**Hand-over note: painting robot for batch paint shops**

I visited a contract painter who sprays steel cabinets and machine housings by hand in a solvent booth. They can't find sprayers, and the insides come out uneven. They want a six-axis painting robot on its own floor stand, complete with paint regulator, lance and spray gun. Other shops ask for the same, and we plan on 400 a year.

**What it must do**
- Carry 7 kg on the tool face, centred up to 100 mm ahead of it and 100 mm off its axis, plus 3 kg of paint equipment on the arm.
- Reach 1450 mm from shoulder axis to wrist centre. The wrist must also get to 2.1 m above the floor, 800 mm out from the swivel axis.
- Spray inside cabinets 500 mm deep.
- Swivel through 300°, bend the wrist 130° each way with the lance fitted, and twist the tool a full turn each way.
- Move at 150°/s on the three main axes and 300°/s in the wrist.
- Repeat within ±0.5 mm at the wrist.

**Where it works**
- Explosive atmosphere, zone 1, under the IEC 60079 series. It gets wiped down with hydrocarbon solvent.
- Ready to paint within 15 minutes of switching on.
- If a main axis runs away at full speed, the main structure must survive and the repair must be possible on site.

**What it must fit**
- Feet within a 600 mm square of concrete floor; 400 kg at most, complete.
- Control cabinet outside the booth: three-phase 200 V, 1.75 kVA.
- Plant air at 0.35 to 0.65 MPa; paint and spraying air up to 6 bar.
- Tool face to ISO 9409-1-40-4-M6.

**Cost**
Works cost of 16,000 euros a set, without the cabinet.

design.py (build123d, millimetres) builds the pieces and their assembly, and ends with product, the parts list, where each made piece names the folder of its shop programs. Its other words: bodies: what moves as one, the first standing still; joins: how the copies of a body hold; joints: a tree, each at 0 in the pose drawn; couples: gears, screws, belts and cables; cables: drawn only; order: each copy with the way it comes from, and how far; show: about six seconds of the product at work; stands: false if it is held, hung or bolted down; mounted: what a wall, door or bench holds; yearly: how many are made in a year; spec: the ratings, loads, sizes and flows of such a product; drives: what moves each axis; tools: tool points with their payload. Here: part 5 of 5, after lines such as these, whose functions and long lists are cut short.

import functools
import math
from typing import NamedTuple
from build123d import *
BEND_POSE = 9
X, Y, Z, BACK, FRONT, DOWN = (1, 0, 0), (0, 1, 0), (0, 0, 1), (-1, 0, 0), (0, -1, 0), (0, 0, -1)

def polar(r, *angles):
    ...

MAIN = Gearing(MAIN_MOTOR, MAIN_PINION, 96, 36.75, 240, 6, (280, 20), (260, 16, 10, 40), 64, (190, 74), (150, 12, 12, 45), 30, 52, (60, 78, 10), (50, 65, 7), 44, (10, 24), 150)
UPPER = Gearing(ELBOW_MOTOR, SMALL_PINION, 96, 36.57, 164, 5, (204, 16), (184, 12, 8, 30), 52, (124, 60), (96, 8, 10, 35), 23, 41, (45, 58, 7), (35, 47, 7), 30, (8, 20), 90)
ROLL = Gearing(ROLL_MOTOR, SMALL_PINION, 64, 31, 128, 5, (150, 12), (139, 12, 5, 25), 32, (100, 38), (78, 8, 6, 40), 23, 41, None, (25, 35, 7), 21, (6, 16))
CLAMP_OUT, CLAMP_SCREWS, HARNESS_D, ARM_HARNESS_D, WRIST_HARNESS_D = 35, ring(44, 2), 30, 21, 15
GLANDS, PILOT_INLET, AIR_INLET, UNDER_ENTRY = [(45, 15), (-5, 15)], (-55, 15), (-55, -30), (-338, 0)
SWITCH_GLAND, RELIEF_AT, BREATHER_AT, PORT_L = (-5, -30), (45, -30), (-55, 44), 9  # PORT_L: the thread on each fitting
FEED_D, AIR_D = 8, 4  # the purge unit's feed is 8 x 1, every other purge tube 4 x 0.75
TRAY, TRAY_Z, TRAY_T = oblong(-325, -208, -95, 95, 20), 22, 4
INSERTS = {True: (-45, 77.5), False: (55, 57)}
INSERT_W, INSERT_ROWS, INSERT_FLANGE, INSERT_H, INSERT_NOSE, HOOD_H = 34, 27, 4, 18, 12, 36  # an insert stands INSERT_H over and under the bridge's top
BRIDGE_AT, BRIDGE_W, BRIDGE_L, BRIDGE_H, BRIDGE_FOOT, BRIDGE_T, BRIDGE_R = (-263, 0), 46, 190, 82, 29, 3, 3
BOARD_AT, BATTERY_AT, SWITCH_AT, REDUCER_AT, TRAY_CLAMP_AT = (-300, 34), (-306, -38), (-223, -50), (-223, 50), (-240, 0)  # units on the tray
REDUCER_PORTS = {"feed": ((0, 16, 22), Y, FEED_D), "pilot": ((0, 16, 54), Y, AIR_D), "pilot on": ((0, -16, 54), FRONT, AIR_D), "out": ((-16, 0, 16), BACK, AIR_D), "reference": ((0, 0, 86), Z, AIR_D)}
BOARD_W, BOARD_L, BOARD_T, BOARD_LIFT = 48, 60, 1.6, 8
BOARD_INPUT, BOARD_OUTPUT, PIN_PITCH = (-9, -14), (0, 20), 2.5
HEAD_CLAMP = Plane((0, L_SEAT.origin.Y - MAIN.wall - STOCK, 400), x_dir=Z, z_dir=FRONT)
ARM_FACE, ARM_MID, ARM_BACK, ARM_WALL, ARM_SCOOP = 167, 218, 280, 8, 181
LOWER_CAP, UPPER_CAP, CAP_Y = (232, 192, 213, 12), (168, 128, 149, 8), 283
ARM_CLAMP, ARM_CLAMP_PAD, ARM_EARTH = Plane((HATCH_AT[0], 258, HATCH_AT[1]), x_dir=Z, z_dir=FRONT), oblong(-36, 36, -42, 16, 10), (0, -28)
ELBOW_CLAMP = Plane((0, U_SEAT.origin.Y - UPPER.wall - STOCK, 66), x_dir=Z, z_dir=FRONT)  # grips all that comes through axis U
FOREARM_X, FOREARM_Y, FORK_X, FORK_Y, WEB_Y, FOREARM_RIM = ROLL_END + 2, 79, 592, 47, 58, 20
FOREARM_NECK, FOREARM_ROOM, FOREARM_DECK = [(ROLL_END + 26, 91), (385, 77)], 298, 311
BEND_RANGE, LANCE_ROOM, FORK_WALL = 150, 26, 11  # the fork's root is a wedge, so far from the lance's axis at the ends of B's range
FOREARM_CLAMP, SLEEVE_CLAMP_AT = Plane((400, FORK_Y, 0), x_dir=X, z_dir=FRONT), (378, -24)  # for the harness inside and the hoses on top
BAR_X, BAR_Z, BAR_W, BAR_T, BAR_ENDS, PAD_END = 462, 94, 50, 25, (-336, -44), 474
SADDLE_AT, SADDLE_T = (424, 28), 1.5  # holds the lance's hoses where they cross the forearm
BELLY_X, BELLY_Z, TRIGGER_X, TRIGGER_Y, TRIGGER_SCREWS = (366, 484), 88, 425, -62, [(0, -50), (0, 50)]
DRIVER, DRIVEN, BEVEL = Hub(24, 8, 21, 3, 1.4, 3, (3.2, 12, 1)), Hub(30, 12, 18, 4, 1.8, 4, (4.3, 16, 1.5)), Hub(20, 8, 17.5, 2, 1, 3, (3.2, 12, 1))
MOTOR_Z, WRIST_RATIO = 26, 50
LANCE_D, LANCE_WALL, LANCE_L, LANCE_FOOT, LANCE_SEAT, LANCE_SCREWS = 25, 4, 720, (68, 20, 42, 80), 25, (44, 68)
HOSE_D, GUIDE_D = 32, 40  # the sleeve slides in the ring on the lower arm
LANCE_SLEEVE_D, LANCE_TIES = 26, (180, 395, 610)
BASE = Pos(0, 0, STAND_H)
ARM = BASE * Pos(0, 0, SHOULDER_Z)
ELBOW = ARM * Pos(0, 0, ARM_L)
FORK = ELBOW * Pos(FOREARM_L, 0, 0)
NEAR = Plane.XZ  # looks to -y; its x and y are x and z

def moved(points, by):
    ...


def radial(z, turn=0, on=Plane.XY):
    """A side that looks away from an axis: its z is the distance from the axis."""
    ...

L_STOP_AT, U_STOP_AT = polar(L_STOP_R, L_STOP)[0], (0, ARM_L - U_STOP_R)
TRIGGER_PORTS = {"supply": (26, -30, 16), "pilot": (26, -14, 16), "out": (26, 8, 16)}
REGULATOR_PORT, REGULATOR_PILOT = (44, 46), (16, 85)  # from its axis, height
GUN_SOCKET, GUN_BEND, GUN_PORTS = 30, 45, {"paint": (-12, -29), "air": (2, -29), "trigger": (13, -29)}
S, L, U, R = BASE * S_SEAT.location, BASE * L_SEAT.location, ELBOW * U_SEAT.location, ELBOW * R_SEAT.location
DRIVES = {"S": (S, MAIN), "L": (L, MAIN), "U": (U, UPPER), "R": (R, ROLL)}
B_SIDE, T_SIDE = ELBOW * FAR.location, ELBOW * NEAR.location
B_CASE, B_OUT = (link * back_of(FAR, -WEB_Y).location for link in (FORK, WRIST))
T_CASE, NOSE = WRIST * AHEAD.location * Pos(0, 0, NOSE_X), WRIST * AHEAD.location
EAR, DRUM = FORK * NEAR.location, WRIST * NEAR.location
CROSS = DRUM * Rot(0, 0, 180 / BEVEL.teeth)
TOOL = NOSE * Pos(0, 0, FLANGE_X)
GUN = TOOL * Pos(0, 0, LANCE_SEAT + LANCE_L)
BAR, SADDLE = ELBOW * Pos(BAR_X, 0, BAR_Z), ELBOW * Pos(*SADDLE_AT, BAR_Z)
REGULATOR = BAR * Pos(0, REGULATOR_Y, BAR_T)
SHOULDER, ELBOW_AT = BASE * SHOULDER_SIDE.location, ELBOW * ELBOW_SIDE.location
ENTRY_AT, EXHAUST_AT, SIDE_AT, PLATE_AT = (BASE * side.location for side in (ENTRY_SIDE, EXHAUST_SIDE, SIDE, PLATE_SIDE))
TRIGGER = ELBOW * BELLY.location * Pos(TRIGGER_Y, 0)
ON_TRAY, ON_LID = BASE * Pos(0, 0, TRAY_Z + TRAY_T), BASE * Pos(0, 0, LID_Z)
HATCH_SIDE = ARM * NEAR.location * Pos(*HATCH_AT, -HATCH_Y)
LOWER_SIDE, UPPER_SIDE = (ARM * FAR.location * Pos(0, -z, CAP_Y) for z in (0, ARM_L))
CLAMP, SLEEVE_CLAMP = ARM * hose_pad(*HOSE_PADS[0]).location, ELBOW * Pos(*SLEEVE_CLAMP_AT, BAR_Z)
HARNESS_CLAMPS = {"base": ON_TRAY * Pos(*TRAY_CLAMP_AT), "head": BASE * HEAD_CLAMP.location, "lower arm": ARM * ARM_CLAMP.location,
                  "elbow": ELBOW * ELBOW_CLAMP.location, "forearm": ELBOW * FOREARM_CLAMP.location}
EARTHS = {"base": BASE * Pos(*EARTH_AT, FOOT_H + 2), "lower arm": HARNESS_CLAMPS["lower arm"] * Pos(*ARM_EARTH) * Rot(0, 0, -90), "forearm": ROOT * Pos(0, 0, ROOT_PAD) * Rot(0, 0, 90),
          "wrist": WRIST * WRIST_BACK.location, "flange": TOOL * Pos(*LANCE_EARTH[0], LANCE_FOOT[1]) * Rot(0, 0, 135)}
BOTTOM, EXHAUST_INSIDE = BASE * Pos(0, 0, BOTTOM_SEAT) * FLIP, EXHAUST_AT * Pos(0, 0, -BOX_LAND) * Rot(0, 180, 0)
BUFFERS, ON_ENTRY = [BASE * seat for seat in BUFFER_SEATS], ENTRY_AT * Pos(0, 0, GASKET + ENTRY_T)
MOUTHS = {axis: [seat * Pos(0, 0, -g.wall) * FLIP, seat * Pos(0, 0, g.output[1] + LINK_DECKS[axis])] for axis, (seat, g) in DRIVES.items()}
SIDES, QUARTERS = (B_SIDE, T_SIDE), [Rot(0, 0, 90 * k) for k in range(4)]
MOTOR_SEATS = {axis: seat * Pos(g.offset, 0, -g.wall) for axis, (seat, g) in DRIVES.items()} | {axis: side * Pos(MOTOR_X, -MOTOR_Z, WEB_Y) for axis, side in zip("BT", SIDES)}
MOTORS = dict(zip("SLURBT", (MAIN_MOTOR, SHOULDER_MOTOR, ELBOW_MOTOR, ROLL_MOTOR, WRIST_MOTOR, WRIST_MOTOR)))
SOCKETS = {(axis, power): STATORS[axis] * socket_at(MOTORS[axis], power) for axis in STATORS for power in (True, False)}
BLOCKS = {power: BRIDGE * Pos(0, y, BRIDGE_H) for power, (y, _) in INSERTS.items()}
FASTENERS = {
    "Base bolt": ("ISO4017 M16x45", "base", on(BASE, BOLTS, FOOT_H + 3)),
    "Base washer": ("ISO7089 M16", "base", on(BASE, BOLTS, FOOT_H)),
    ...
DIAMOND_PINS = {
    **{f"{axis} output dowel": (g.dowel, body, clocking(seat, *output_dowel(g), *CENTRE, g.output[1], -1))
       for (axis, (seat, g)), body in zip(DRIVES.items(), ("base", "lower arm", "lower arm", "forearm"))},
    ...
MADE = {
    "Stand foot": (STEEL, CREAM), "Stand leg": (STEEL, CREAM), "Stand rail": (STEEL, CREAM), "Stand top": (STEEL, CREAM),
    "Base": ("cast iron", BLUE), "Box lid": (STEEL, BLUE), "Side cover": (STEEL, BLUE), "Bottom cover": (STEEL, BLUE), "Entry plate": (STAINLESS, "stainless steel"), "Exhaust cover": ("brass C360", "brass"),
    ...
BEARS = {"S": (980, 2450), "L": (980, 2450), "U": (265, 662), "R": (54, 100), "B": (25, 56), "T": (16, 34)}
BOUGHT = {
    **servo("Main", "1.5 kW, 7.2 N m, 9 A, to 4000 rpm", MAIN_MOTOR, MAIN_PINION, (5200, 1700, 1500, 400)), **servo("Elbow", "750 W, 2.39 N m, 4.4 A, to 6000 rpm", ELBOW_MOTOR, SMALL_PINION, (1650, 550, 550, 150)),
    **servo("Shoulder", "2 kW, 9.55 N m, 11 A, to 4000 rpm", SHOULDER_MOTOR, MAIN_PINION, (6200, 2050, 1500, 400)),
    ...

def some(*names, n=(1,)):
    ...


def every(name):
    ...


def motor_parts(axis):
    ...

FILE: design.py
def plugs(axis):
    if axis not in DRIVES:
        return some("Power plug", "Encoder plug", n=["BT".index(axis) + 1])
    k = "SLUR".index(axis) + 1
    return ["Roll power plug-1" if axis == "R" else f"Angled power plug-{k}", f"Angled encoder plug-{k}"]


def cycloid_parts(axis):
    """Those that go with the case, those that go with the carrier, and the centre gear."""
    size, k = {"S": ("Main", 1), "L": ("Main", 2), "U": ("Elbow", 1)}[axis]
    pair = (2 * k - 1, 2 * k)
    return (some(f"{size} reducer case", f"{size} reducer seal", n=[k]) + some(f"{size} reducer bearing", n=pair),
            some(f"{size} reducer carrier", n=[k]) + some(f"{size} reducer disc", n=pair), some(f"{size} centre gear", n=[k]))


def wave_parts(size):
    return some(f"{size} reducer case", f"{size} reducer output", f"{size} wave generator")


def held(axis):
    return motor_parts(axis)[:3] + plugs(axis)


TWO = (1, 2)
PINIONS = {axis: some(f"{size} pinion", f"{size} pinion washer", n=[k]) for axis, size, k in (("S", "Main", 1), ("L", "Main", 2), ("U", "Small", 1), ("R", "Small", 2))}
GEAR_BEARINGS = {axis: some(f"{size} gear bearing inner", f"{size} gear bearing outer", n=[k]) for axis, size, k in (("S", "Main", 1), ("L", "Main", 2), ("U", "Elbow", 1))}
SEALS, TUBES = (dict(zip("SLUR", some(f"Main {part}", n=TWO) + some(f"Elbow {part}", f"Roll {part}"))) for part in ("seal", "tube"))
BUSHES = {"S": some("Main bush", n=TWO), "L": some("Main bush", n=(3, 4)), "U": some("Elbow bush", n=TWO), "R": some("Roll bush", n=TWO)}
LUGS = {body: f"Earth lug-{k}" for k, body in enumerate(EARTHS, 1)}
# A cycloidal reducer's discs are listed with its carrier, though they also wobble, and its main bearings with its case;
# a belt is listed with the forearm, though it runs
BODIES = {
    "base": ["Base-1", TUBES["S"], *cycloid_parts("S")[1]],
    "head": [*some("Head", "Shoulder gasket", "Shoulder dome", "Rating plate"), "Harness clamp-2", *some("Crush sleeve", "Stop buffer", n=TWO),
             *(c for axis in "SL" for c in (*cycloid_parts(axis)[0], *held(axis), SEALS[axis], GEAR_BEARINGS[axis][1]))],
    "lower arm": [*some("Lower arm", "Round gasket", "Round cover", "Lower gasket", "Lower cap", "Upper gasket", "Upper cap", "Hose clamp", "Arm clamp"),
                  *some("Shoulder stop pin", "Elbow stop pin", "Bumper"), LUGS["lower arm"], *(c for axis in "LU" for c in (*cycloid_parts(axis)[1], TUBES[axis], *BUSHES[axis]))],
    "elbow": [*some("Elbow housing", "Elbow gasket", "Elbow dome", "Elbow clamp", "Roll housing", "Roll reducer case"), *cycloid_parts("U")[0], *held("U"), *held("R"), SEALS["U"], SEALS["R"], GEAR_BEARINGS["U"][1]],
    "forearm": [*some("Forearm", "Roll reducer output", "Roll tube", "Bend reducer case", "Bearing cap", "Side bearing outer", "Valve bar", "Paint regulator", "Trigger valve", "Sleeve clamp"),
                "Main seal-3", "Forearm clamp-1", "Saddle-1", LUGS["forearm"], *BUSHES["R"], *some("Forearm gasket", "Forearm cover", "Motor plate", "Belt", n=TWO), *held("B"), *held("T")],
    "wrist": [*some("Wrist housing", "Bend reducer output", "Trunnion", "Cross seal", "Side bearing inner", "Twist reducer case", "Nose cap", "Nose seal"), *some("Cross bearing outer", n=TWO), LUGS["wrist"]],
    "flange": [*some("Tool flange", "Twist reducer output", "Lance holder", "Lance", "Spray gun"), LUGS["flange"]],
    **{f"{axis} input": [*cycloid_parts(axis)[2], GEAR_BEARINGS[axis][0]] for axis in "SLU"},
    "R input": some("Roll wave generator", "Roll gear"), "B input": some("Bend wave generator", "Wrist pulley", "Pulley washer"), "T input": [*some("Twist wave generator", "Mitre gear"), "Hub washer-3"],
    "cross shaft": [*some("Cross shaft", "Pulley spacer", "Bearing spacer", "Gear key", "Pulley key"), *some("Cross bearing inner", n=TWO),
                    *some("Mitre gear", "Wrist pulley", "Pulley washer", n=[2]), "Hub washer-4"],
    **{f"{axis} rotor": motor_parts(axis)[3:] + PINIONS[axis] for axis in "SLUR"},
    **{f"{axis} rotor": motor_parts(axis)[3:] + some("Motor pulley", "Hub washer", n=[k]) for axis, k in zip("BT", TWO)},
}
for fastener, (_, body, _) in FASTENERS.items():
    BODIES[body] += every(fastener)
for fastener, (_, body, _) in DIAMOND_PINS.items():
    BODIES[body] += some(fastener)


def spot(place, *point):
    return [round(v, 4) + 0 for v in (place * Pos(*point)).position] if point else spot(place, 0, 0, 0)


def way(place, x=0, y=0, z=1):
    return [round(v, 6) + 0 for v in (place * Pos(x, y, z)).position - place.position]


def hinge(name, carrier, moves, place, axis=None, limits=None):
    return {"name": name, "type": "hinge", "on": carrier, "moves": moves, "at": spot(place), "axis": axis or way(place)} | ({"range": limits} if limits else {})


CASES = {"S": "head", "L": "head", "U": "elbow", "R": "elbow", "B": "forearm", "T": "forearm"}
JOINTS = [
    hinge("S", "base", "head", S, [0, 0, 1], [-170, 170]), hinge("L", "head", "lower arm", L, [0, 1, 0], [-100, 140]), hinge("U", "lower arm", "elbow", U, [0, -1, 0], [-62, 235]),
    hinge("R", "elbow", "forearm", R, [1, 0, 0], [-200, 200]), hinge("B", "forearm", "wrist", FORK, [0, -1, 0], [-BEND_RANGE - BEND_POSE, BEND_RANGE - BEND_POSE]),
    hinge("T", "wrist", "flange", TOOL, None, [-400, 400]),
    *(hinge(f"{axis} input", CASES[axis], f"{axis} input", seat) for axis, (seat, _) in DRIVES.items()),
    hinge("B input", "forearm", "B input", B_CASE), hinge("T input", "wrist", "T input", T_CASE), hinge("cross shaft", "wrist", "cross shaft", CROSS),
    *(hinge(f"{axis} rotor", CASES[axis], f"{axis} rotor", seat) for axis, seat in MOTOR_SEATS.items()),
]
COUPLES = [
    *({"follows": f"{axis} input", "drive": axis, "ratio": DRIVES[axis][1].ratio, "between": [cycloid_parts(axis)[2][0], cycloid_parts(axis)[1][0]], "unit": True} for axis in "SLU"),
    *({"follows": f"{axis} input", "drive": axis, "ratio": ratio, "between": wave_parts(size)[:0:-1], "unit": True}
      for axis, size, ratio in (("R", "Roll", ROLL.ratio), ("B", "Bend", -WRIST_RATIO), ("T", "Twist", -WRIST_RATIO))),
    *({"follows": f"{axis} rotor", "drive": f"{axis} input", "ratio": -g.teeth / g.pinion.teeth, "between": [PINIONS[axis][0], cycloid_parts(axis)[2][0] if g.bearing else "Roll gear-1"]}
      for axis, (_, g) in DRIVES.items()),
    {"follows": "cross shaft", "drive": "T input", "ratio": -1, "between": ["Mitre gear-2", "Mitre gear-1"]},
    {"follows": "B rotor", "drive": "B input", "between": ["Motor pulley-1", "Wrist pulley-1"], "belt": "Belt-1"},
    # This motor also turns when B does, which the controller allows for; the couple gives only T's share
    {"follows": "T rotor", "drive": "cross shaft", "between": ["Motor pulley-2", "Wrist pulley-2"], "belt": "Belt-2"},
]


def drive(axis, torque, ratio, efficiency, speed):
    """From the motor's rated torque, and three times that at its peak; the amplifier keeps both within what the reducer bears."""
    rated, peak = (min(round(times * torque * ratio * efficiency), most) for times, most in zip((1, 3), BEARS[axis]))
    return {"joint": axis, "by": motor_parts(axis)[::3], "rated": rated, "peak": peak, "speed": speed, "brake": True}


def total(g):
    return g.ratio * g.teeth / g.pinion.teeth


WRIST_TOTAL = WRIST_RATIO * DRIVEN.teeth / DRIVER.teeth
AXIS_DRIVES = [drive("S", 7.2, total(MAIN), 0.85, 180), drive("L", 9.55, total(MAIN), 0.85, 180), drive("U", 2.39, total(UPPER), 0.85, 180), drive("R", 0.64, total(ROLL), 0.72, 360),
               drive("B", 0.48, WRIST_TOTAL, 0.72, 400), drive("T", 0.48, WRIST_TOTAL, 0.68, 500) | {"with": "B"}]
LEGS, RAILS = range(1, 5), range(1, 9)
LINKS = dict(zip("SLURB", some("Base", "Lower arm", "Lower arm", "Forearm", "Wrist housing")))  # on the reducers' outputs
JOINS = [
    *([f"Stand leg-{k}", other, "weld"] for k in LEGS for other in (f"Stand foot-{k}", "Stand top-1")),
    *([f"Stand rail-{k}", f"Stand leg-{(k + end) % 4 + 1}", "weld"] for k in RAILS for end in (-1, 0)), *([f"Stand rail-{k}", "Stand top-1", "weld"] for k in RAILS[4:]),
    *([TUBES[axis], cycloid_parts(axis)[1][0], "glue"] for axis in "SLU"), [TUBES["R"], "Roll reducer output-1", "glue"],  # retaining compound
    # A seal's rubber jacket, a dowel, a key and a bought gear's journal have their oversize as sold, and are drawn at their nominal size
    *([SEALS[axis], housing, "press"] for axis, housing in zip("SLUR", some("Head", "Head", "Elbow housing", "Roll housing"))),
    # A centre gear's bearing is tight on the journal, which turns under the load; its outer ring slides in, with a retaining compound of medium strength.
    *(join for axis, housing in zip("SLU", some("Head", "Head", "Elbow housing"))
      for join in ([GEAR_BEARINGS[axis][0], cycloid_parts(axis)[2][0], "press"], [GEAR_BEARINGS[axis][1], housing, "glue"])),
    ["Main seal-3", "Bearing cap-1", "press"], ["Nose seal-1", "Nose cap-1", "press"], ["Side bearing outer-1", "Bearing cap-1", "glue"], ["Side bearing inner-1", "Trunnion-1", "press"],
    ["Cross seal-1", "Trunnion-1", "press"], ["Cross bearing inner-1", "Cross shaft-1", "press"], *([outer, "Trunnion-1", "glue"] for outer in some("Cross bearing outer", n=TWO)),
    *([key, "Cross shaft-1", "press"] for key in some("Gear key", "Pulley key")),
    *([pin, "Lower arm-1", "press"] for pin in some("Shoulder stop pin", "Elbow stop pin")),
    ["Post sleeve-1", "Stop post-1", "glue"], ["Bumper-1", "Elbow stop pin-1", "glue"], *([label, "Box lid-1", "glue"] for label in some("Data plate", "Ex plate")),
    *([dowel, "Elbow housing-1", "press"] for dowel in some("Roll dowel", "Roll diamond pin")), ["Tool dowel-1", "Tool flange-1", "press"],
    *([dowel, "Stand top-1", "press"] for dowel in some("Base dowel", "Base diamond pin")),
    *([f"{axis} output dowel-1", link, "press"] for axis, link in LINKS.items()),
    *([liner, holder, "press"] for axis in DRIVES for liner, holder in zip(BUSHES[axis], (TUBES[axis], LINKS[axis]))),
    # The plugs are keyed and latched in their sockets
    *([lead, socket, "press"] for axis in MOTORS for lead, socket in zip(plugs(axis), motor_parts(axis)[1:3])),
    ["Base power plug-1", "Connector block-1", "press"], ["Base encoder plug-1", "Encoder block-1", "press"],
]


# ---------------------------------------------------------------- order of assembly
def put(copies, place=Pos(), travel=60, z=1):
    """The copies come in along the place's z; with z = -1 from its other side."""
    return {"put": [copies] if isinstance(copies, str) else list(copies), "from": way(place, z=z), "travel": travel}


def screws(name, part=slice(None), travel=None):
    kind, _, places = FASTENERS[name]
    return put(every(name)[part], places[part][0], travel or int(kind.split("x")[-1]) + 6)


def group(name, *steps):
    return {"group": name, "steps": list(steps)}


def covered(gasket_copy, cover, place, screw, part=slice(None), travel=30):
    return [put(gasket_copy, place, travel), put(cover, place, travel), screws(screw, part)]


def reducer_steps(axis):
    """The centre gear comes loose with its reducer. It stands on the press's table while its bearing is pressed on by the inner ring, and the two then slide into the housing."""
    (seat, _), (case, carrier, gear) = DRIVES[axis], cycloid_parts(axis)
    return [put(SEALS[axis], seat, 130), group(f"centre gear {axis}", {"put": gear}, put(GEAR_BEARINGS[axis], seat, 30, -1)), put(f"@centre gear {axis}", seat, 130),
            put(case + carrier, seat, 130), screws(f"{axis} case screw"), put(TUBES[axis], seat, 140), lined(axis, 0)]


def lined(axis, end):
    return put(BUSHES[axis][end], MOUTHS[axis][end], 15)


def readied(axis):
    """The link gets its dowel and its bush before it goes on the reducer."""
    return [put(f"{axis} output dowel-1", DRIVES[axis][0], 20, -1), lined(axis, 1)]


def bolted(axis):
    return [screws(f"{axis} output washer", travel=20), screws(f"{axis} output screw")]


def singly(name):
    return [screws(name, slice(k, k + 1)) for k in range(len(FASTENERS[name][2]))]


def earthed(body, screw):
    return [put(LUGS[body], EARTHS[body], 20), screws(screw)]


def motor_steps(axis, travel=45):
    seat, (wheel, washer) = MOTOR_SEATS[axis], PINIONS[axis]
    return [group(f"motor {axis}", {"put": motor_parts(axis)}, put(wheel, seat), put(washer, seat), screws(f"{axis} pinion screw")), put(f"@motor {axis}", seat, travel, -1), screws(f"{axis} motor screw")]


def belt_steps(axis, k):
    """The plate's rear screws go in finger-tight. Once the belt is on and pulled taut, the front ones follow, and all four are tightened."""
    seat = MOTOR_SEATS[axis]
    return [group(f"motor {axis}", {"put": motor_parts(axis)}, put(f"Motor plate-{k}", seat), screws(f"{axis} motor screw"),
                  put(f"Motor pulley-{k}", seat), put(f"Hub washer-{k}", seat), screws(f"{axis} driver screw")),
            put(f"@motor {axis}", seat, 160), screws(f"{axis} plate screw", slice(2)), put(f"Belt-{k}", seat, 30),
            put(f"Wrist pulley-{k}", seat, 30), put(f"Pulley washer-{k}", seat), screws(f"{axis} pulley screw"), screws(f"{axis} plate screw", slice(2, 4))]


ORDER = [
    {"put": some("Stand foot", n=LEGS)}, put(some("Stand leg", n=LEGS)), *(put(some("Stand rail", n=(k, k + 4)), turn * NEAR.location, 90) for k, turn in zip(LEGS, QUARTERS)), put("Stand top-1"),
    put(some("Base dowel", "Base diamond pin")),
    group("foot", {"put": ["Base-1"]}, put("Entry plug-1", S, 20), *earthed("base", "Earth screw"), put("Stop post-1", travel=110), screws("Post screw"), put("Post sleeve-1"), *readied("S"), screws("Base grease plug"),
          group("tray", {"put": ["Tray-1"]}, put(some("Battery", "Pressure switch", "Purge reducer")), screws("Unit screw"),
                put("Harness clamp-1"), screws("Base clamp screw"), put(some("Standoff", n=LEGS)), put("Battery board-1"), screws("Board screw"),
                put("Socket bridge-1", travel=100), screws("Bridge screw")),
          put("@tray", travel=200), screws("Tray screw"), {"put": ["Exhaust valve-1"], "path": [[0, 40, 0], [0, 0, 160]]}),
    group("column", {"put": ["Head-1"]}, *reducer_steps("S"), put("@foot", S, 90), *bolted("S"), *covered("Lower gasket-2", "Bottom cover-1", BOTTOM, "Bottom screw")), put("@column"),
    *({"put": some(name, n=pair), "path": [[0, 0, 55], [0, side * 150, 0]]} for name in ("Base washer", "Base bolt") for pair, side in (((1, 3), -1), ((2, 4), 1))),
    screws("S grease plug"), *reducer_steps("L"), screws("L grease plug"),
    *(put(f"{name}-{k}", seat, 20) for k, seat in zip(TWO, BUFFERS) for name in ("Crush stud", "Crush sleeve", "Stop buffer")),
    put("Harness clamp-2", HARNESS_CLAMPS["head"], 300), screws("Head clamp screw", travel=300), *motor_steps("S"), *motor_steps("L"),
    group("arm", {"put": ["Lower arm-1"]}, put(some("Shoulder stop pin", "Elbow stop pin"), HATCH_SIDE, 80), put("Bumper-1", HATCH_SIDE), *readied("L"), *readied("U"),
          *singly("Arm grease plug"), put("Hose clamp-1", CLAMP), screws("Clamp screw"), *earthed("lower arm", "Arm earth screw"), put("Arm clamp-1", HATCH_SIDE, 120), screws("Arm clamp screw")),
    put("@arm", L), *bolted("L"),
    group("elbow", {"put": ["Elbow housing-1"]}, *reducer_steps("U"), screws("U grease plug"), *motor_steps("U"),
          put("Elbow clamp-1", HARNESS_CLAMPS["elbow"], 200), screws("Elbow clamp screw"), put(some("Roll dowel", "Roll diamond pin"), R),
          group("roll", {"put": ["Roll housing-1"]}, put(SEALS["R"], R), group("roll reducer", {"put": wave_parts("Roll")}, put("Roll gear-1", R, z=-1), screws("Roll gear screw")),
                put("@roll reducer", R), screws("R case screw"), put(TUBES["R"], R, 90), lined("R", 0), *motor_steps("R"), *singly("R grease plug")),
          put("@roll", R, 130), screws("Roll housing screw")),
    put("@elbow", U, z=-1), *bolted("U"),
    group("forearm", {"put": ["Forearm-1"]}, *readied("R")), put("@forearm", R),
    # Washers and screws are fed in from the side; the driver comes straight through the holes in the fork's root.
    *({"put": every(name), "path": [[50, 0, 0], [0, -150, 0]]} for name in ("R output washer", "R output screw")), screws("Access plug"), *earthed("forearm", "Forearm earth screw"),
    put("Forearm clamp-1", HARNESS_CLAMPS["forearm"], 150), screws("Forearm clamp screw"),
    group("wrist", {"put": ["Wrist housing-1"]}, put("B output dowel-1", B_SIDE), *earthed("wrist", "Wrist earth screw")),
    put("@wrist", NOSE, 150), put(wave_parts("Bend"), B_SIDE), screws("B ear screw"), *bolted("B"),
    # The first bearing is pressed on to the cross shaft by its inner ring; all else slides together. The shaft is held home while the retaining compound sets.
    group("trunnion", {"put": ["Trunnion-1"]}, put("Cross seal-1", DRUM, z=-1),
          group("cross shaft", {"put": ["Cross shaft-1"]}, put(some("Cross bearing inner", "Cross bearing outer"), DRUM, 70), put("Bearing spacer-1", DRUM),
                put("Gear key-1", CROSS * radial(0).location, 10), put("Mitre gear-2", DRUM, z=-1), put("Hub washer-4", DRUM, z=-1), screws("Cross gear screw")),
          put("@cross shaft", DRUM, 90, -1), put(some("Cross bearing inner", "Cross bearing outer", n=[2]), DRUM)),
    put("@trunnion", DRUM, 90), screws("Trunnion screw"),
    # A tube through the cap's bore presses the side bearing on by its inner ring, and the cap is screwed down before the retaining compound sets.
    group("bearing cap", {"put": ["Bearing cap-1"]}, put(some("Side bearing inner", "Side bearing outer"), EAR, z=-1), put("Main seal-3", EAR, z=-1)),
    put("@bearing cap", EAR), screws("T ear screw"), put("Pulley spacer-1", EAR), put("Pulley key-1", CROSS * radial(0).location, 10),
    group("twist reducer", {"put": wave_parts("Twist")}, put("Mitre gear-1", NOSE, z=-1), put("Hub washer-3", NOSE, z=-1), screws("Input gear screw")), put("@twist reducer", NOSE, 80),
    put("Nose cap-1", NOSE), screws("Nose screw"), put("Nose seal-1", NOSE), put("Tool flange-1", NOSE), screws("Flange screw"), *singly("Wrist grease plug"),
    *belt_steps("B", 1), *belt_steps("T", 2),
    # Each lead comes with its motor's plug, and with loose crimp contacts, 7 across at most, at its other end. It is drawn in here, contacts first, from its motor
    # down to the base and up through the bridge, while all covers but the bottom one are off. The contacts are latched into the blocks, and these are screwed down.
    *(put(lead, SOCKETS[axis, power], 12) for axis in MOTORS for lead, power in zip(plugs(axis), (True, False))),
    put(some("Connector block", "Encoder block"), travel=30), screws("Socket screw"),
    # The box stays open until the cabinet's cables have come through their glands and have got their plugs, and the air tubes and the switches' lead are joined.
    *covered("Entry gasket-1", "Entry plate-1", ENTRY_AT, "Entry screw"),
    put(some("Cable gland", n=TWO) + some("Air fitting", "Pilot fitting", "Breather", "Switch gland", "Relief valve"), ENTRY_AT),
    put(some("Base power plug", "Base encoder plug"), travel=20),
    *covered("Lid gasket-1", "Box lid-1", ON_LID, "Lid screw", travel=6), put(some("Data plate", "Ex plate"), travel=20),
    *covered("Round gasket-1", "Round cover-1", HATCH_SIDE, "Round cover screw"),
    *(step for k, axis, side in zip(TWO, "BT", SIDES) for step in covered(f"Forearm gasket-{k}", f"Forearm cover-{k}", side, f"{axis} cover screw")),
    *covered("Elbow gasket-1", "Elbow dome-1", ELBOW_AT, "Elbow screw", travel=170), *covered("Shoulder gasket-1", "Shoulder dome-1", SHOULDER, "Shoulder screw", travel=170),
    *covered("Lower gasket-1", "Lower cap-1", LOWER_SIDE, "Cap screw", slice(LOWER_CAP[3])), *covered("Upper gasket-1", "Upper cap-1", UPPER_SIDE, "Cap screw", slice(LOWER_CAP[3], None)),
    put("Rating plate-1", PLATE_AT), screws("Plate screw"), put("Exhaust cover-1", EXHAUST_AT), screws("Exhaust screw"),
    *covered("Side gasket-1", "Side cover-1", SIDE_AT, "Side screw"),
    put("Sleeve clamp-1"), screws("Sleeve clamp screw"), put("Valve bar-1"), screws("Bar screw"), put("Paint regulator-1"), screws("Regulator screw"), put("Trigger valve-1", TRIGGER), screws("Trigger screw"),
    put("Tool dowel-1", TOOL), put("Lance holder-1", TOOL), screws("Tool screw"), *earthed("flange", "Lance earth screw"),
    put("Lance-1", TOOL, 70), screws("Lance set screw"), put("Spray gun-1", TOOL), screws("Gun set screw"), put("Saddle-1"), screws("Saddle screw"),
]

# ---------------------------------------------------------------- cables
def point(body, place, xyz=(0, 0, 0), heading=(0, 0, 1)):
    return [body, spot(place, *xyz), way(place, *Vector(heading).normalized())]


def cable(d, finish, *through):
    return {"d": d, "finish": finish, "through": list(through)}


def clamped(pad, beyond=0):
    return tuple(pad.from_local_coords((beyond, 0, CLAMP_OUT)))


TRAY_RUN = TRAY_Z + TRAY_T + CLAMP_OUT
PURGE_END = (FOREARM_CLAMP.origin.X + 30, FORK_Y - CLAMP_OUT, 0)
# The harness goes through the hollow reducers, on their axes, so that a joint only twists it, and is clamped on both sides of each: body, link, point, heading.
TO_HEAD = [("base", BASE, (TRAY_CLAMP_AT[0] - 10, 0, TRAY_RUN), X), ("base", BASE, (-54, 0, TRAY_RUN), X), ("base", BASE, (0, 0, 115), Z),
           ("head", BASE, (0, 0, 275), Z), ("head", BASE, clamped(HEAD_CLAMP), Z), ("head", BASE, clamped(HEAD_CLAMP, 12), Z)]
TO_ARM = TO_HEAD + [("head", ARM, (0, 2, -41), Z), ("head", ARM, (0, 43, 0), Y), ("lower arm", ARM, (0, 198, 0), Y), ("lower arm", ARM, (0, 240, 42), Z),
                    ("lower arm", ARM, (2, 236, L_STOP_AT[1]), Z)]
# Under the upper cap it loops over axis U, and so has the free length to take that axis's twist
U_LOOP = [((-68, 243, 36), Z), ((-34, 243, 70), X), ((0, 243, 36), DOWN)]
TO_ELBOW = TO_ARM + [("lower arm", ARM, clamped(ARM_CLAMP), Z), ("lower arm", ARM, (-46, 240, U_STOP_AT[1]), Z), *(("lower arm", ELBOW, *p) for p in U_LOOP),
                     ("lower arm", ELBOW, (0, 207, 0), FRONT), ("elbow", ELBOW, (0, 80, 0), FRONT), *(("elbow", ELBOW, clamped(ELBOW_CLAMP, z), Z) for z in (-32, 12))]
# Under the elbow's dome the wrist's leads and the purge tube hang in a free loop. That leaves 0.74 m between the clamps for R's 200 degrees each way,
# or 270 degrees a metre; all leads are torsion cable for 360 degrees a metre, and the tube is polyurethane.
R_LOOP = [((0, -4, 132), FRONT), ((0, -54, 82), DOWN), ((4, -54, -8), DOWN), ((8, -10, -52), Y), ((52, 30, -48), X), ((190, 0, 0), X)]
TO_FOREARM = TO_ELBOW + [*(("elbow", ELBOW, *p) for p in R_LOOP), ("forearm", ELBOW, (FOREARM_DECK + 6, 0, 0), X),
                         *(("forearm", ELBOW, clamped(FOREARM_CLAMP, x), X) for x in (-12, 12))]


def trunk(run, r, angle):
    """The points of a run of the harness, for the lead that lies at that radius and angle in it."""
    side, last, through = Vector(0, *polar(r, angle)[0]), Vector(X), []
    for body, link, xyz, heading in run:
        if last.cross(Vector(heading)).length:
            side = side.rotate(Axis((0, 0, 0), last.cross(Vector(heading))), 90)
        last = Vector(heading)
        through.append(point(body, link, Vector(xyz) + side, heading))
    return through


def from_block(power, contact, run):
    """Down from a contact of a base connector, and along under the bridge to where the run begins."""
    first, side = point("base", BLOCKS[power], (*contact, -INSERT_H), DOWN), math.copysign(1, INSERTS[power][0])
    (x, y, z), bend = run[0][1], max(run[0][1][0] - first[1][0], 16)
    return [first, point("base", Pos(), (x - bend, y + side * bend, z), (0, -side, 0)), *run]


def motor_lead(axis, power, run, r, angle, *via):
    p = MOTORS[axis].power if power else MOTORS[axis].signal
    link, end = BASE if axis in "SL" else ELBOW, ((p.length, 0, p.rise), BACK) if p.rise else ((0, 0, p.length), DOWN)
    return cable(8 if power and axis in "SL" else 5, "orange plastic" if power else "green plastic", *from_block(power, CONTACTS[power][axis], trunk(run, r, angle)),
                 *(point(CASES[axis], link, *v) for v in via), point(CASES[axis], SOCKETS[axis, power], *end))


def cabinet_cores(gland, power):
    """The jacket ends behind the gland; the cores go on in a braid, with a bow that lets the plug be lifted."""
    y0, y1, top = -gland[0], INSERTS[power][0], BRIDGE_H + INSERT_H + HOOD_H
    bow = on_tray(((BRIDGE_AT[0] - 67, y0, top - 4), Z), ((BRIDGE_AT[0] - 33.5, (y0 + y1) / 2, top + 34), (67, y1 - y0, 0)))
    return cable(10, "black plastic", point("base", ENTRY_AT, (*gland, 0), DOWN), *bow, point("base", BLOCKS[power], (0, 0, INSERT_H + HOOD_H), DOWN))

def at_reducer(port, way=-1):
    """Into a port of the purge reducer, or with way = 1 out of it."""
    mouth, out, _ = REDUCER_PORTS[port]
    return point("base", ON_TRAY * Pos(*REDUCER_AT), mouth, Vector(out) * way)


def through_entry(place):
    return [point("base", ENTRY_AT, (*place, z), DOWN) for z in (38, -4)]


def sleeved(aside):
    """The way from the floor up to the entry plate, so far beside the sleeve's middle."""
    return [point("base", Pos(0, aside, 0), *p) for p in (((-330, -320, 36), (-1, 0.25, 0)), ((-650, -140, 300), (-0.1, 0.45, 1)), ((-470, -5, 572), (1, 0.1, 0.1)))]


def on_tray(*places):
    return [point("base", ON_TRAY, *p) for p in places]


def on_forearm(*places):
    return [point("forearm", ELBOW, *p) for p in places]


def air(d, *through):
    return cable(d, "white plastic", *through)


def to_trigger(d, port):
    """From the sleeve's end over the forearm, down its far side and across its belly."""
    x = TRIGGER_X + TRIGGER_PORTS[port][1]
    return air(d, SLEEVE_END, *on_forearm(((410, -4, 126), Y), ((x, 60, 118), (0, 1, -0.3)), ((x, 112, 55), DOWN), ((x, 112, -60), DOWN), ((x, 66, -BELLY_Z - TRIGGER_PORTS[port][2]), FRONT)),
               point("forearm", TRIGGER, TRIGGER_PORTS[port], BACK))


def from_lug(body, way=-1):
    return point(body, EARTHS[body], (0, -17, 2), (0, way, -0.4 * way))


def tie(body, place, half_x, half_y, d=2.5, finish="white plastic"):
    """A cable tie or a collar round the place's z."""
    return cable(d, finish, *(point(body, place, (half_x * x, half_y * y, 0), (-half_x * y, half_y * x, 0)) for x, y in polar(1, *range(0, 361, 45))))


GREY, EARTH, HOSE_AT = "#9c9ca2 plastic", "#b9c22a plastic", spot(CLAMP, 0, 0, CLAMP_OUT)
SLEEVE_END = point("forearm", SLEEVE_CLAMP, (14, 0, CLAMP_OUT), X)
CONTACTS = {True: dict(zip(MOTORS, ((-12, -22), (-12, -10), (-4, 8), (7, -26), (7, -16), (2, -2)))), False: dict(zip(MOTORS, ((-10, -14), (-10, -2), (-10, 10), (2, -14), (6, 0), (6, 14))))}
BAR_TIE = (SADDLE_AT[0] - 3, -125, BAR_Z - 1)
LANCE_SLEEVE = point("forearm", SADDLE, (0, 10, LANCE_SLEEVE_D / 2), Y)
# The collars on this sleeve: how thick they are, and their places beside the saddle and short of the first tie
SLEEVE_COLLAR, SLEEVE_COLLARS = 3, [("forearm", SADDLE * Pos(0, 14, LANCE_SLEEVE_D / 2) * Rot(90, 0, 0)), ("flange", TOOL * Pos(-31.5, 0, 158) * Rot(0, 29, 0))]
# The loop comes to the lance from the side, so T winds it on beyond the forearm's edge.
WRIST_LOOP = [*on_forearm(((444, 148, 15), (0.15, 0, -1)), ((555, 140, -105), X), ((715, 140, -15), (1, 0, 0.5))), point("wrist", NOSE, (-135, -8, 160), (0.25, 0, 1))]
# The earth wire's spare length is wound to a coil under the cable box.
EARTH_COIL = [point("base", BASE, (-264 - 2.5 * k, -112 - 13 * c, -17 + 13 * s), (-0.12, s, c)) for k, (c, s) in enumerate(polar(1, *range(90, 2251, 90)))]
SPIRAL = [point("flange", TOOL, (*polar((LANCE_D + LANCE_SLEEVE_D) / 2, 180 + 45 * k)[0], LANCE_TIES[0] + (LANCE_TIES[-1] - LANCE_TIES[0]) * k / 8),
                (*polar(0.38 * (0 < k < 8), 45 * k - 90)[0], 1)) for k in range(9)]
# Rails, all from the control cabinet outside the booth, which is left out (three-phase 200 V, 1.75 kVA):
#   200 V from the six servo amplifiers: power cable, connector block, one orange lead a motor.
#     S 9 A, 27 A peak and L 11 A, 27 A peak, 1.25 mm2; U 4.4 A, 13 A peak, 0.5 mm2; R 1.5 A, B and T 1.6 A, 5 A peak, 0.3 mm2; the cores are FEP.
#     The cabinet's breaker and the amplifiers' current limits guard them. Each lead's earth core bonds its motor's link (head, elbow, forearm);
#     base, lower arm, wrist housing, and the lance holder with flange, lance and gun each have an earth wire and screw of their own.
#   24 V, 2.5 A from the brake unit, one output a brake: two more cores in each orange lead.
#   5 V, 1 A and serial data from the amplifiers' encoder inputs: signal cable, encoder block, one green lead an encoder.
#   3.6 V, under 1 mA from the battery, which the board limits to 36 mA: battery board, encoder block, two more cores in each green lead.
#   8 V, 8 mA from the purge unit's Ex ia barriers: a cable and gland of their own, to the pressure switch and the exhaust valve's flow switch.
#   The stop buttons and the pressure switch open the cabinet's contactors, which cuts the drives and drops the brakes. There is no fan.
#   The power and signal cables are the robot's own tails. They pass the glands and end in the two base plugs under the lid; their other ends plug into
#     the cabinet's extensions outside the hazardous zone.
#   Purge air, 0.35 to 0.65 MPa, comes to the reducer through up to 30 m of 8 mm tube, which loses 0.02 MPa; from there the thin blue tube runs to the
#     forearm, and the air flows back through the links. To purge, pilot air opens the exhaust valve and lifts the reducer to 0.25 MPa, which drives 53 L/min
#     through the thin tube. The 200, 24 and 5 V come on only when the flow switch has seen over 40 L/min for 10 minutes, five times the links' 80 L.
#     Then the valve shuts. A tube from the breather gives the reducer's bonnet the booth's pressure, so it shuts 3 kPa above that and only makes up leaks.
#     If the reducer fails, the tube passes 140 L/min at most, which the relief valve lets out at 8 kPa: 8 MPa in the bottom cover.
#   Paint, to 6 bar: sleeve, regulator, gun. Air, 6 bar, in white tubes: atomising air straight to the gun; a pilot line that sets the
#     regulator; a supply and a pilot line to the trigger valve, whose outlet lifts the gun's needle.
CABLES = [
    motor_lead("S", True, TO_HEAD, 11.2, 180, ((20, -27, 446), (0.7, -0.7, 0)), ((52, -56, 420), (0.5, -0.6, -0.7))), motor_lead("S", False, TO_HEAD, 9.7, 90, ((-2, -34, 450), (0.3, -1, 0))),
    motor_lead("L", True, TO_HEAD, 11.2, 270, ((8, -26, 485), (-0.1, -0.9, 1)), ((-6, -92, 556), (0, -0.5, 1))), motor_lead("L", False, TO_HEAD, 12.2, 135, ((-12, -60, 480), (0, -1, 0.6)), ((6, -132, 525), (0.3, -0.6, 1))),
    motor_lead("U", True, TO_ELBOW, 7.1, 225, ((-36, 44, 108), (-1, -0.2, 0)), ((-118, 28, 90), (-1, -0.3, -0.3)), ((-147, 2, 76), (0, -1, -0.4))),
    motor_lead("U", False, TO_ELBOW, 7.1, 315, ((-34, 24, 112), (-1, -0.8, 0)), ((-98, -14, 100), (-1, -0.6, -0.4)), ((-120, -44, 76), (0, -0.6, -1))),
    motor_lead("R", True, TO_ELBOW, 7.1, 45, ((34, 56, 102), X), ((110, 58, 94), X)), motor_lead("R", False, TO_ELBOW, 7.1, 135, ((30, 46, 100), X), ((82, 50, 91), X)),
    *(motor_lead(axis, power, TO_FOREARM, 4.6, angle) for axis, power, angle in (("B", True, 0), ("B", False, 270), ("T", True, 180), ("T", False, 90))),
    *(cable(14, "black rubber", *sleeved(aside), *through_entry(gland)) for gland, aside in zip(GLANDS, (-25, 0))), *(cabinet_cores(gland, power) for gland, power in zip(GLANDS, BLOCKS)),
    cable(FEED_D, "blue plastic", *sleeved(20), *through_entry(AIR_INLET), *on_tray(((-290, 106, 28), (1, 0, -0.1)), ((-254, 106, 24), X)), at_reducer("feed")),
    cable(AIR_D, "blue plastic", at_reducer("out", 1), *on_tray(((-266, 22, 24), (0, -1, 0.4))), *trunk(TO_FOREARM, 0, 0), point("forearm", ELBOW, PURGE_END, X)),
    air(AIR_D, *sleeved(24), *through_entry(PILOT_INLET), *on_tray(((-290, 106, 66), (1, 0, -0.2)), ((-250, 106, 58), X)), at_reducer("pilot")),
    air(AIR_D, at_reducer("pilot on", 1), *on_tray(((-200, -10, 66), FRONT), ((-200, -76, 74), FRONT), ((-230, -106, 74), BACK)), point("base", EXHAUST_INSIDE, (-16, 0, 20), X)),
    air(AIR_D, point("base", ENTRY_AT, (*BREATHER_AT, 4), DOWN), *on_tray(((-280, 104, 120), X), ((-226, 74, 112), (0.2, -1, 0))), at_reducer("reference")),  # the booth's pressure, for the reducer
    air(AIR_D, *on_tray(((SWITCH_AT[0], SWITCH_AT[1] - 14, 28), FRONT), ((-250, -114, 56), (-1, 0, 0.7))), point("base", EXHAUST_INSIDE, (-16, 0, 12), X)),  # and for the switch
    cable(6, "#6fb0e8 plastic", *sleeved(10), *through_entry(SWITCH_GLAND)),
    cable(3, "#6fb0e8 plastic", through_entry(SWITCH_GLAND)[1], *on_tray(((-325, -18, 62), (0.5, -0.6, 0.6)), ((-308, -64, 106), (0, -1, 0.5))), point("base", EXHAUST_INSIDE, (0, 22, 30), FRONT)),
    cable(3, "#6fb0e8 plastic", through_entry(SWITCH_GLAND)[1], *on_tray(((-338, -40, 34), FRONT), ((-300, -104, 34), X), ((-250, -104, 36), X), ((SWITCH_AT[0], -68, 62), Y), ((*SWITCH_AT, 46), DOWN))),
    cable(3, "grey plastic", *on_tray(((*moved([BOARD_OUTPUT], BOARD_AT)[0], BOARD_LIFT + BOARD_T), Z)), point("base", BLOCKS[False], (-12, 19, -INSERT_H))),
    *(cable(1.6, finish, *on_tray(((BATTERY_AT[0] + 8 * side, BATTERY_AT[1] + 25, 11), Y), ((BOARD_AT[0] + 8 * side, BOARD_AT[1] - 30, 20), (0, 1, 0.6)),
                                  ((BOARD_AT[0] + BOARD_INPUT[0] + side * PIN_PITCH / 2, BOARD_AT[1] + BOARD_INPUT[1], BOARD_LIFT + BOARD_T), DOWN)))
      for finish, side in (("red plastic", -1), ("black plastic", 1))),
    cable(3, EARTH, *from_block(True, (0, 26), trunk(TO_ARM, 8.7, 0)), from_lug("lower arm", 1)),
    # The wrist's earth wire has the slack to lie round the drum and double back to its lug at the end of B's range.
    cable(3, EARTH, from_lug("forearm"), *on_forearm(((622, -26, 54), (1, -0.3, 0)), ((640, -30, 0), (-0.3, 0, -1)), ((646, -18, -74), (1, 0.3, 0))), from_lug("wrist", 1)),
    cable(3, EARTH, from_lug("forearm"), *on_forearm(((594, 38, 72), (-0.3, 0.1, 1)), ((560, 70, 96), (-1, 1, 0)), ((480, 116, 76), (-1, 0.5, -0.7))), *WRIST_LOOP, SPIRAL[0]),
    cable(3, EARTH, from_lug("flange"), point("flange", TOOL, (-20, 16, 110)), SPIRAL[0]),
    cable(4, EARTH, from_lug("base"), point("base", BASE, (-190, -200, 3), BACK), point("base", BASE, (-258, -166, 0), (-0.4, 1, -0.2)), *EARTH_COIL,
          point("base", BASE, (-345, -95, -60), (-0.3, -0.2, -1)), point("base", Pos(), (-440, -230, 3), (-0.3, -1, 0))),
    cable(66, GREY, point("base", Pos(), (275, -800, 34), Y), point("base", Pos(), (20, -310, 34), BACK), *sleeved(0)),
    # Paint and air for the gun, in their sleeve. It is clamped on the forearm only, slides in the ring on the lower arm,
    # and draws what S, L, U and R ask from 1.6 m of loop on the floor.
    cable(HOSE_D, GREY, *(point("base", Pos(), *p) for p in (
              ((-800, -175, 17), (1, 0.2, 0)), ((-430, -100, 17), X), ((-212, -100, 128), X), ((20, -100, 17), X), ((120, 0, 17), Y), ((20, 100, 17), BACK), ((-212, 70, 128), BACK),
              ((-470, 0, 17), (-1, -0.4, 0)), ((-700, -150, 300), Z), ((-512, -60, 640), (1, 0.4, 0.7)))),
          point("head", Pos(), (-235, 130, 830), (0.5, 0.5, 1)), point("lower arm", Pos(), (-190, ARM_MID, 1150), Z), point("lower arm", Pos(), HOSE_AT, Z),
          point("elbow", ELBOW, (-226, 40, -95), (0, -1, 0.25)), point("elbow", ELBOW, (-90, -182, -52), (1, -0.25, 0.3)), point("elbow", ELBOW, (110, -140, 24), (1, 0.3, 0.4)),
          point("forearm", ELBOW, (290, -66, 116), (1, 0.5, 0.3)), point("forearm", SLEEVE_CLAMP, (-14, 0, CLAMP_OUT), X), SLEEVE_END),
    cable(10, "white plastic", SLEEVE_END, *on_forearm(((424, -66, 138), (-0.1, -1, 0.2)), ((392, -250, 160), (-0.2, -1, 0.1))), point("forearm", REGULATOR, (-REGULATOR_PORT[0], 0, REGULATOR_PORT[1]), X)),
    cable(10, "orange plastic", point("forearm", REGULATOR, (REGULATOR_PORT[0], 0, REGULATOR_PORT[1]), X), *on_forearm(((560, -300, 205), X), ((615, -292, 175), (1, 0.3, -0.6)))),
    air(4, SLEEVE_END, *on_forearm(((450, -76, 134), (1, -0.6, 0)), ((660, -160, 112), FRONT), ((615, -292, 175), (-1, -0.3, 0.9)), ((530, -300, 222), BACK)),
        point("forearm", REGULATOR, (REGULATOR_PILOT[0], 0, REGULATOR_PILOT[1]), BACK)),
    to_trigger(6, "supply"), to_trigger(4, "pilot"),
    air(4, point("forearm", TRIGGER, TRIGGER_PORTS["out"], X), WRIST_LOOP[1]),
    air(8, SLEEVE_END, *on_forearm(((417, 4, 120), (0.2, 1, -0.45))), LANCE_SLEEVE),
    # This sleeve passes under the bar, is tied behind it, and crosses the forearm under the saddle. From there to the first tie on the lance it hangs free
    # for 0.87 m, behind the forearm; B and T together ask 0.77 at most. Two collars, bonded on 0.84 m apart, keep it from being fitted short.
    cable(LANCE_SLEEVE_D, GREY, *on_forearm(((615, -292, 175), (1, 0.3, -0.6)), ((672, -210, 112), (0, 1, -0.2)), ((590, -180, 96), (-1, -0.3, -0.2)), ((490, -203, 73), BACK),
                                            (BAR_TIE, (0, 1, 0.25)), ((SADDLE_AT[0], -40, BAR_Z + LANCE_SLEEVE_D / 2), Y)), LANCE_SLEEVE, *WRIST_LOOP, *SPIRAL),
    tie("forearm", ELBOW * Pos(BAR_X - LANCE_SLEEVE_D / 2, BAR_TIE[1], BAR_Z + 7) * Rot(90, 0, 12), 49, 27),
    *(tie("flange", TOOL * Pos(-LANCE_SLEEVE_D / 2 * (-1) ** k, 0, z), 27, 17) for k, z in enumerate(LANCE_TIES)),
    *(tie(body, place, *[(LANCE_SLEEVE_D + SLEEVE_COLLAR) / 2] * 2, SLEEVE_COLLAR, "black rubber") for body, place in SLEEVE_COLLARS),
    *(cable(d, finish, SPIRAL[-1], point("flange", GUN, (*port, 0))) for d, finish, port in zip((10, 8, 4), ("orange plastic", "white plastic", "white plastic"), GUN_PORTS.values())),
]

product = {
    "name": "Six-axis painting robot",
    "yearly": 400,
    "pieces": {name: {"folder": name.lower().replace(" ", "_"), "material": material, "finish": finish} for name, (material, finish) in MADE.items()} | BOUGHT,
    "bodies": BODIES,
    "joins": JOINS,
    "joints": JOINTS,
    "couples": COUPLES,
    "drives": AXIS_DRIVES,
    "tools": [{"on": "Tool flange-1", "at": spot(TOOL), "payload_kg": 7}],
    "cables": CABLES,
    "order": ORDER,
    "show": [{"move": {"S": -50, "L": -15, "U": 5, "R": 0, "B": -10, "T": 0}, "seconds": 1},
             {"move": {"S": 45, "L": -15, "U": 5, "R": 30, "B": -10, "T": 90}, "seconds": 1.2},
             {"move": {"S": -45, "L": 12, "U": -2, "R": -30, "B": -20, "T": -90}, "seconds": 1.2},
             {"move": {"S": 45, "L": 35, "U": -5, "R": 60, "B": 35, "T": 210}, "seconds": 1.2},
             {"move": {"S": 10, "L": 10, "U": 35, "R": -60, "B": -55, "T": -210}, "seconds": 1.2},
             {"move": {"S": 0, "L": 0, "U": 0, "R": 0, "B": 0, "T": 0}, "seconds": 1}],
    "stands": False,
    "mounted": some("Stand foot", n=LEGS),  # one M16 floor anchor in each foot, permitted for 12 kN in pull and 20 kN sideways
    # 265 kg of robot, 81 of stand and 3 of regulator, lance and gun; the supply is three-phase, and its 1750 are volt-amperes
    "spec": {"grams": 349000, "volts": 200, "watts": 1750, "mates": [["Tool flange-1", "PCD 40"]],
             # Purge air, from the tube's open end in the forearm back to the exhaust valve in the cable box, at the relief valve's pressure.
             "flows": [{"of": "air", "bar": 0.08, "in": spot(ELBOW, *PURGE_END), "out": spot(EXHAUST_INSIDE, 0, 0, 58), "bore": 4}]},
}
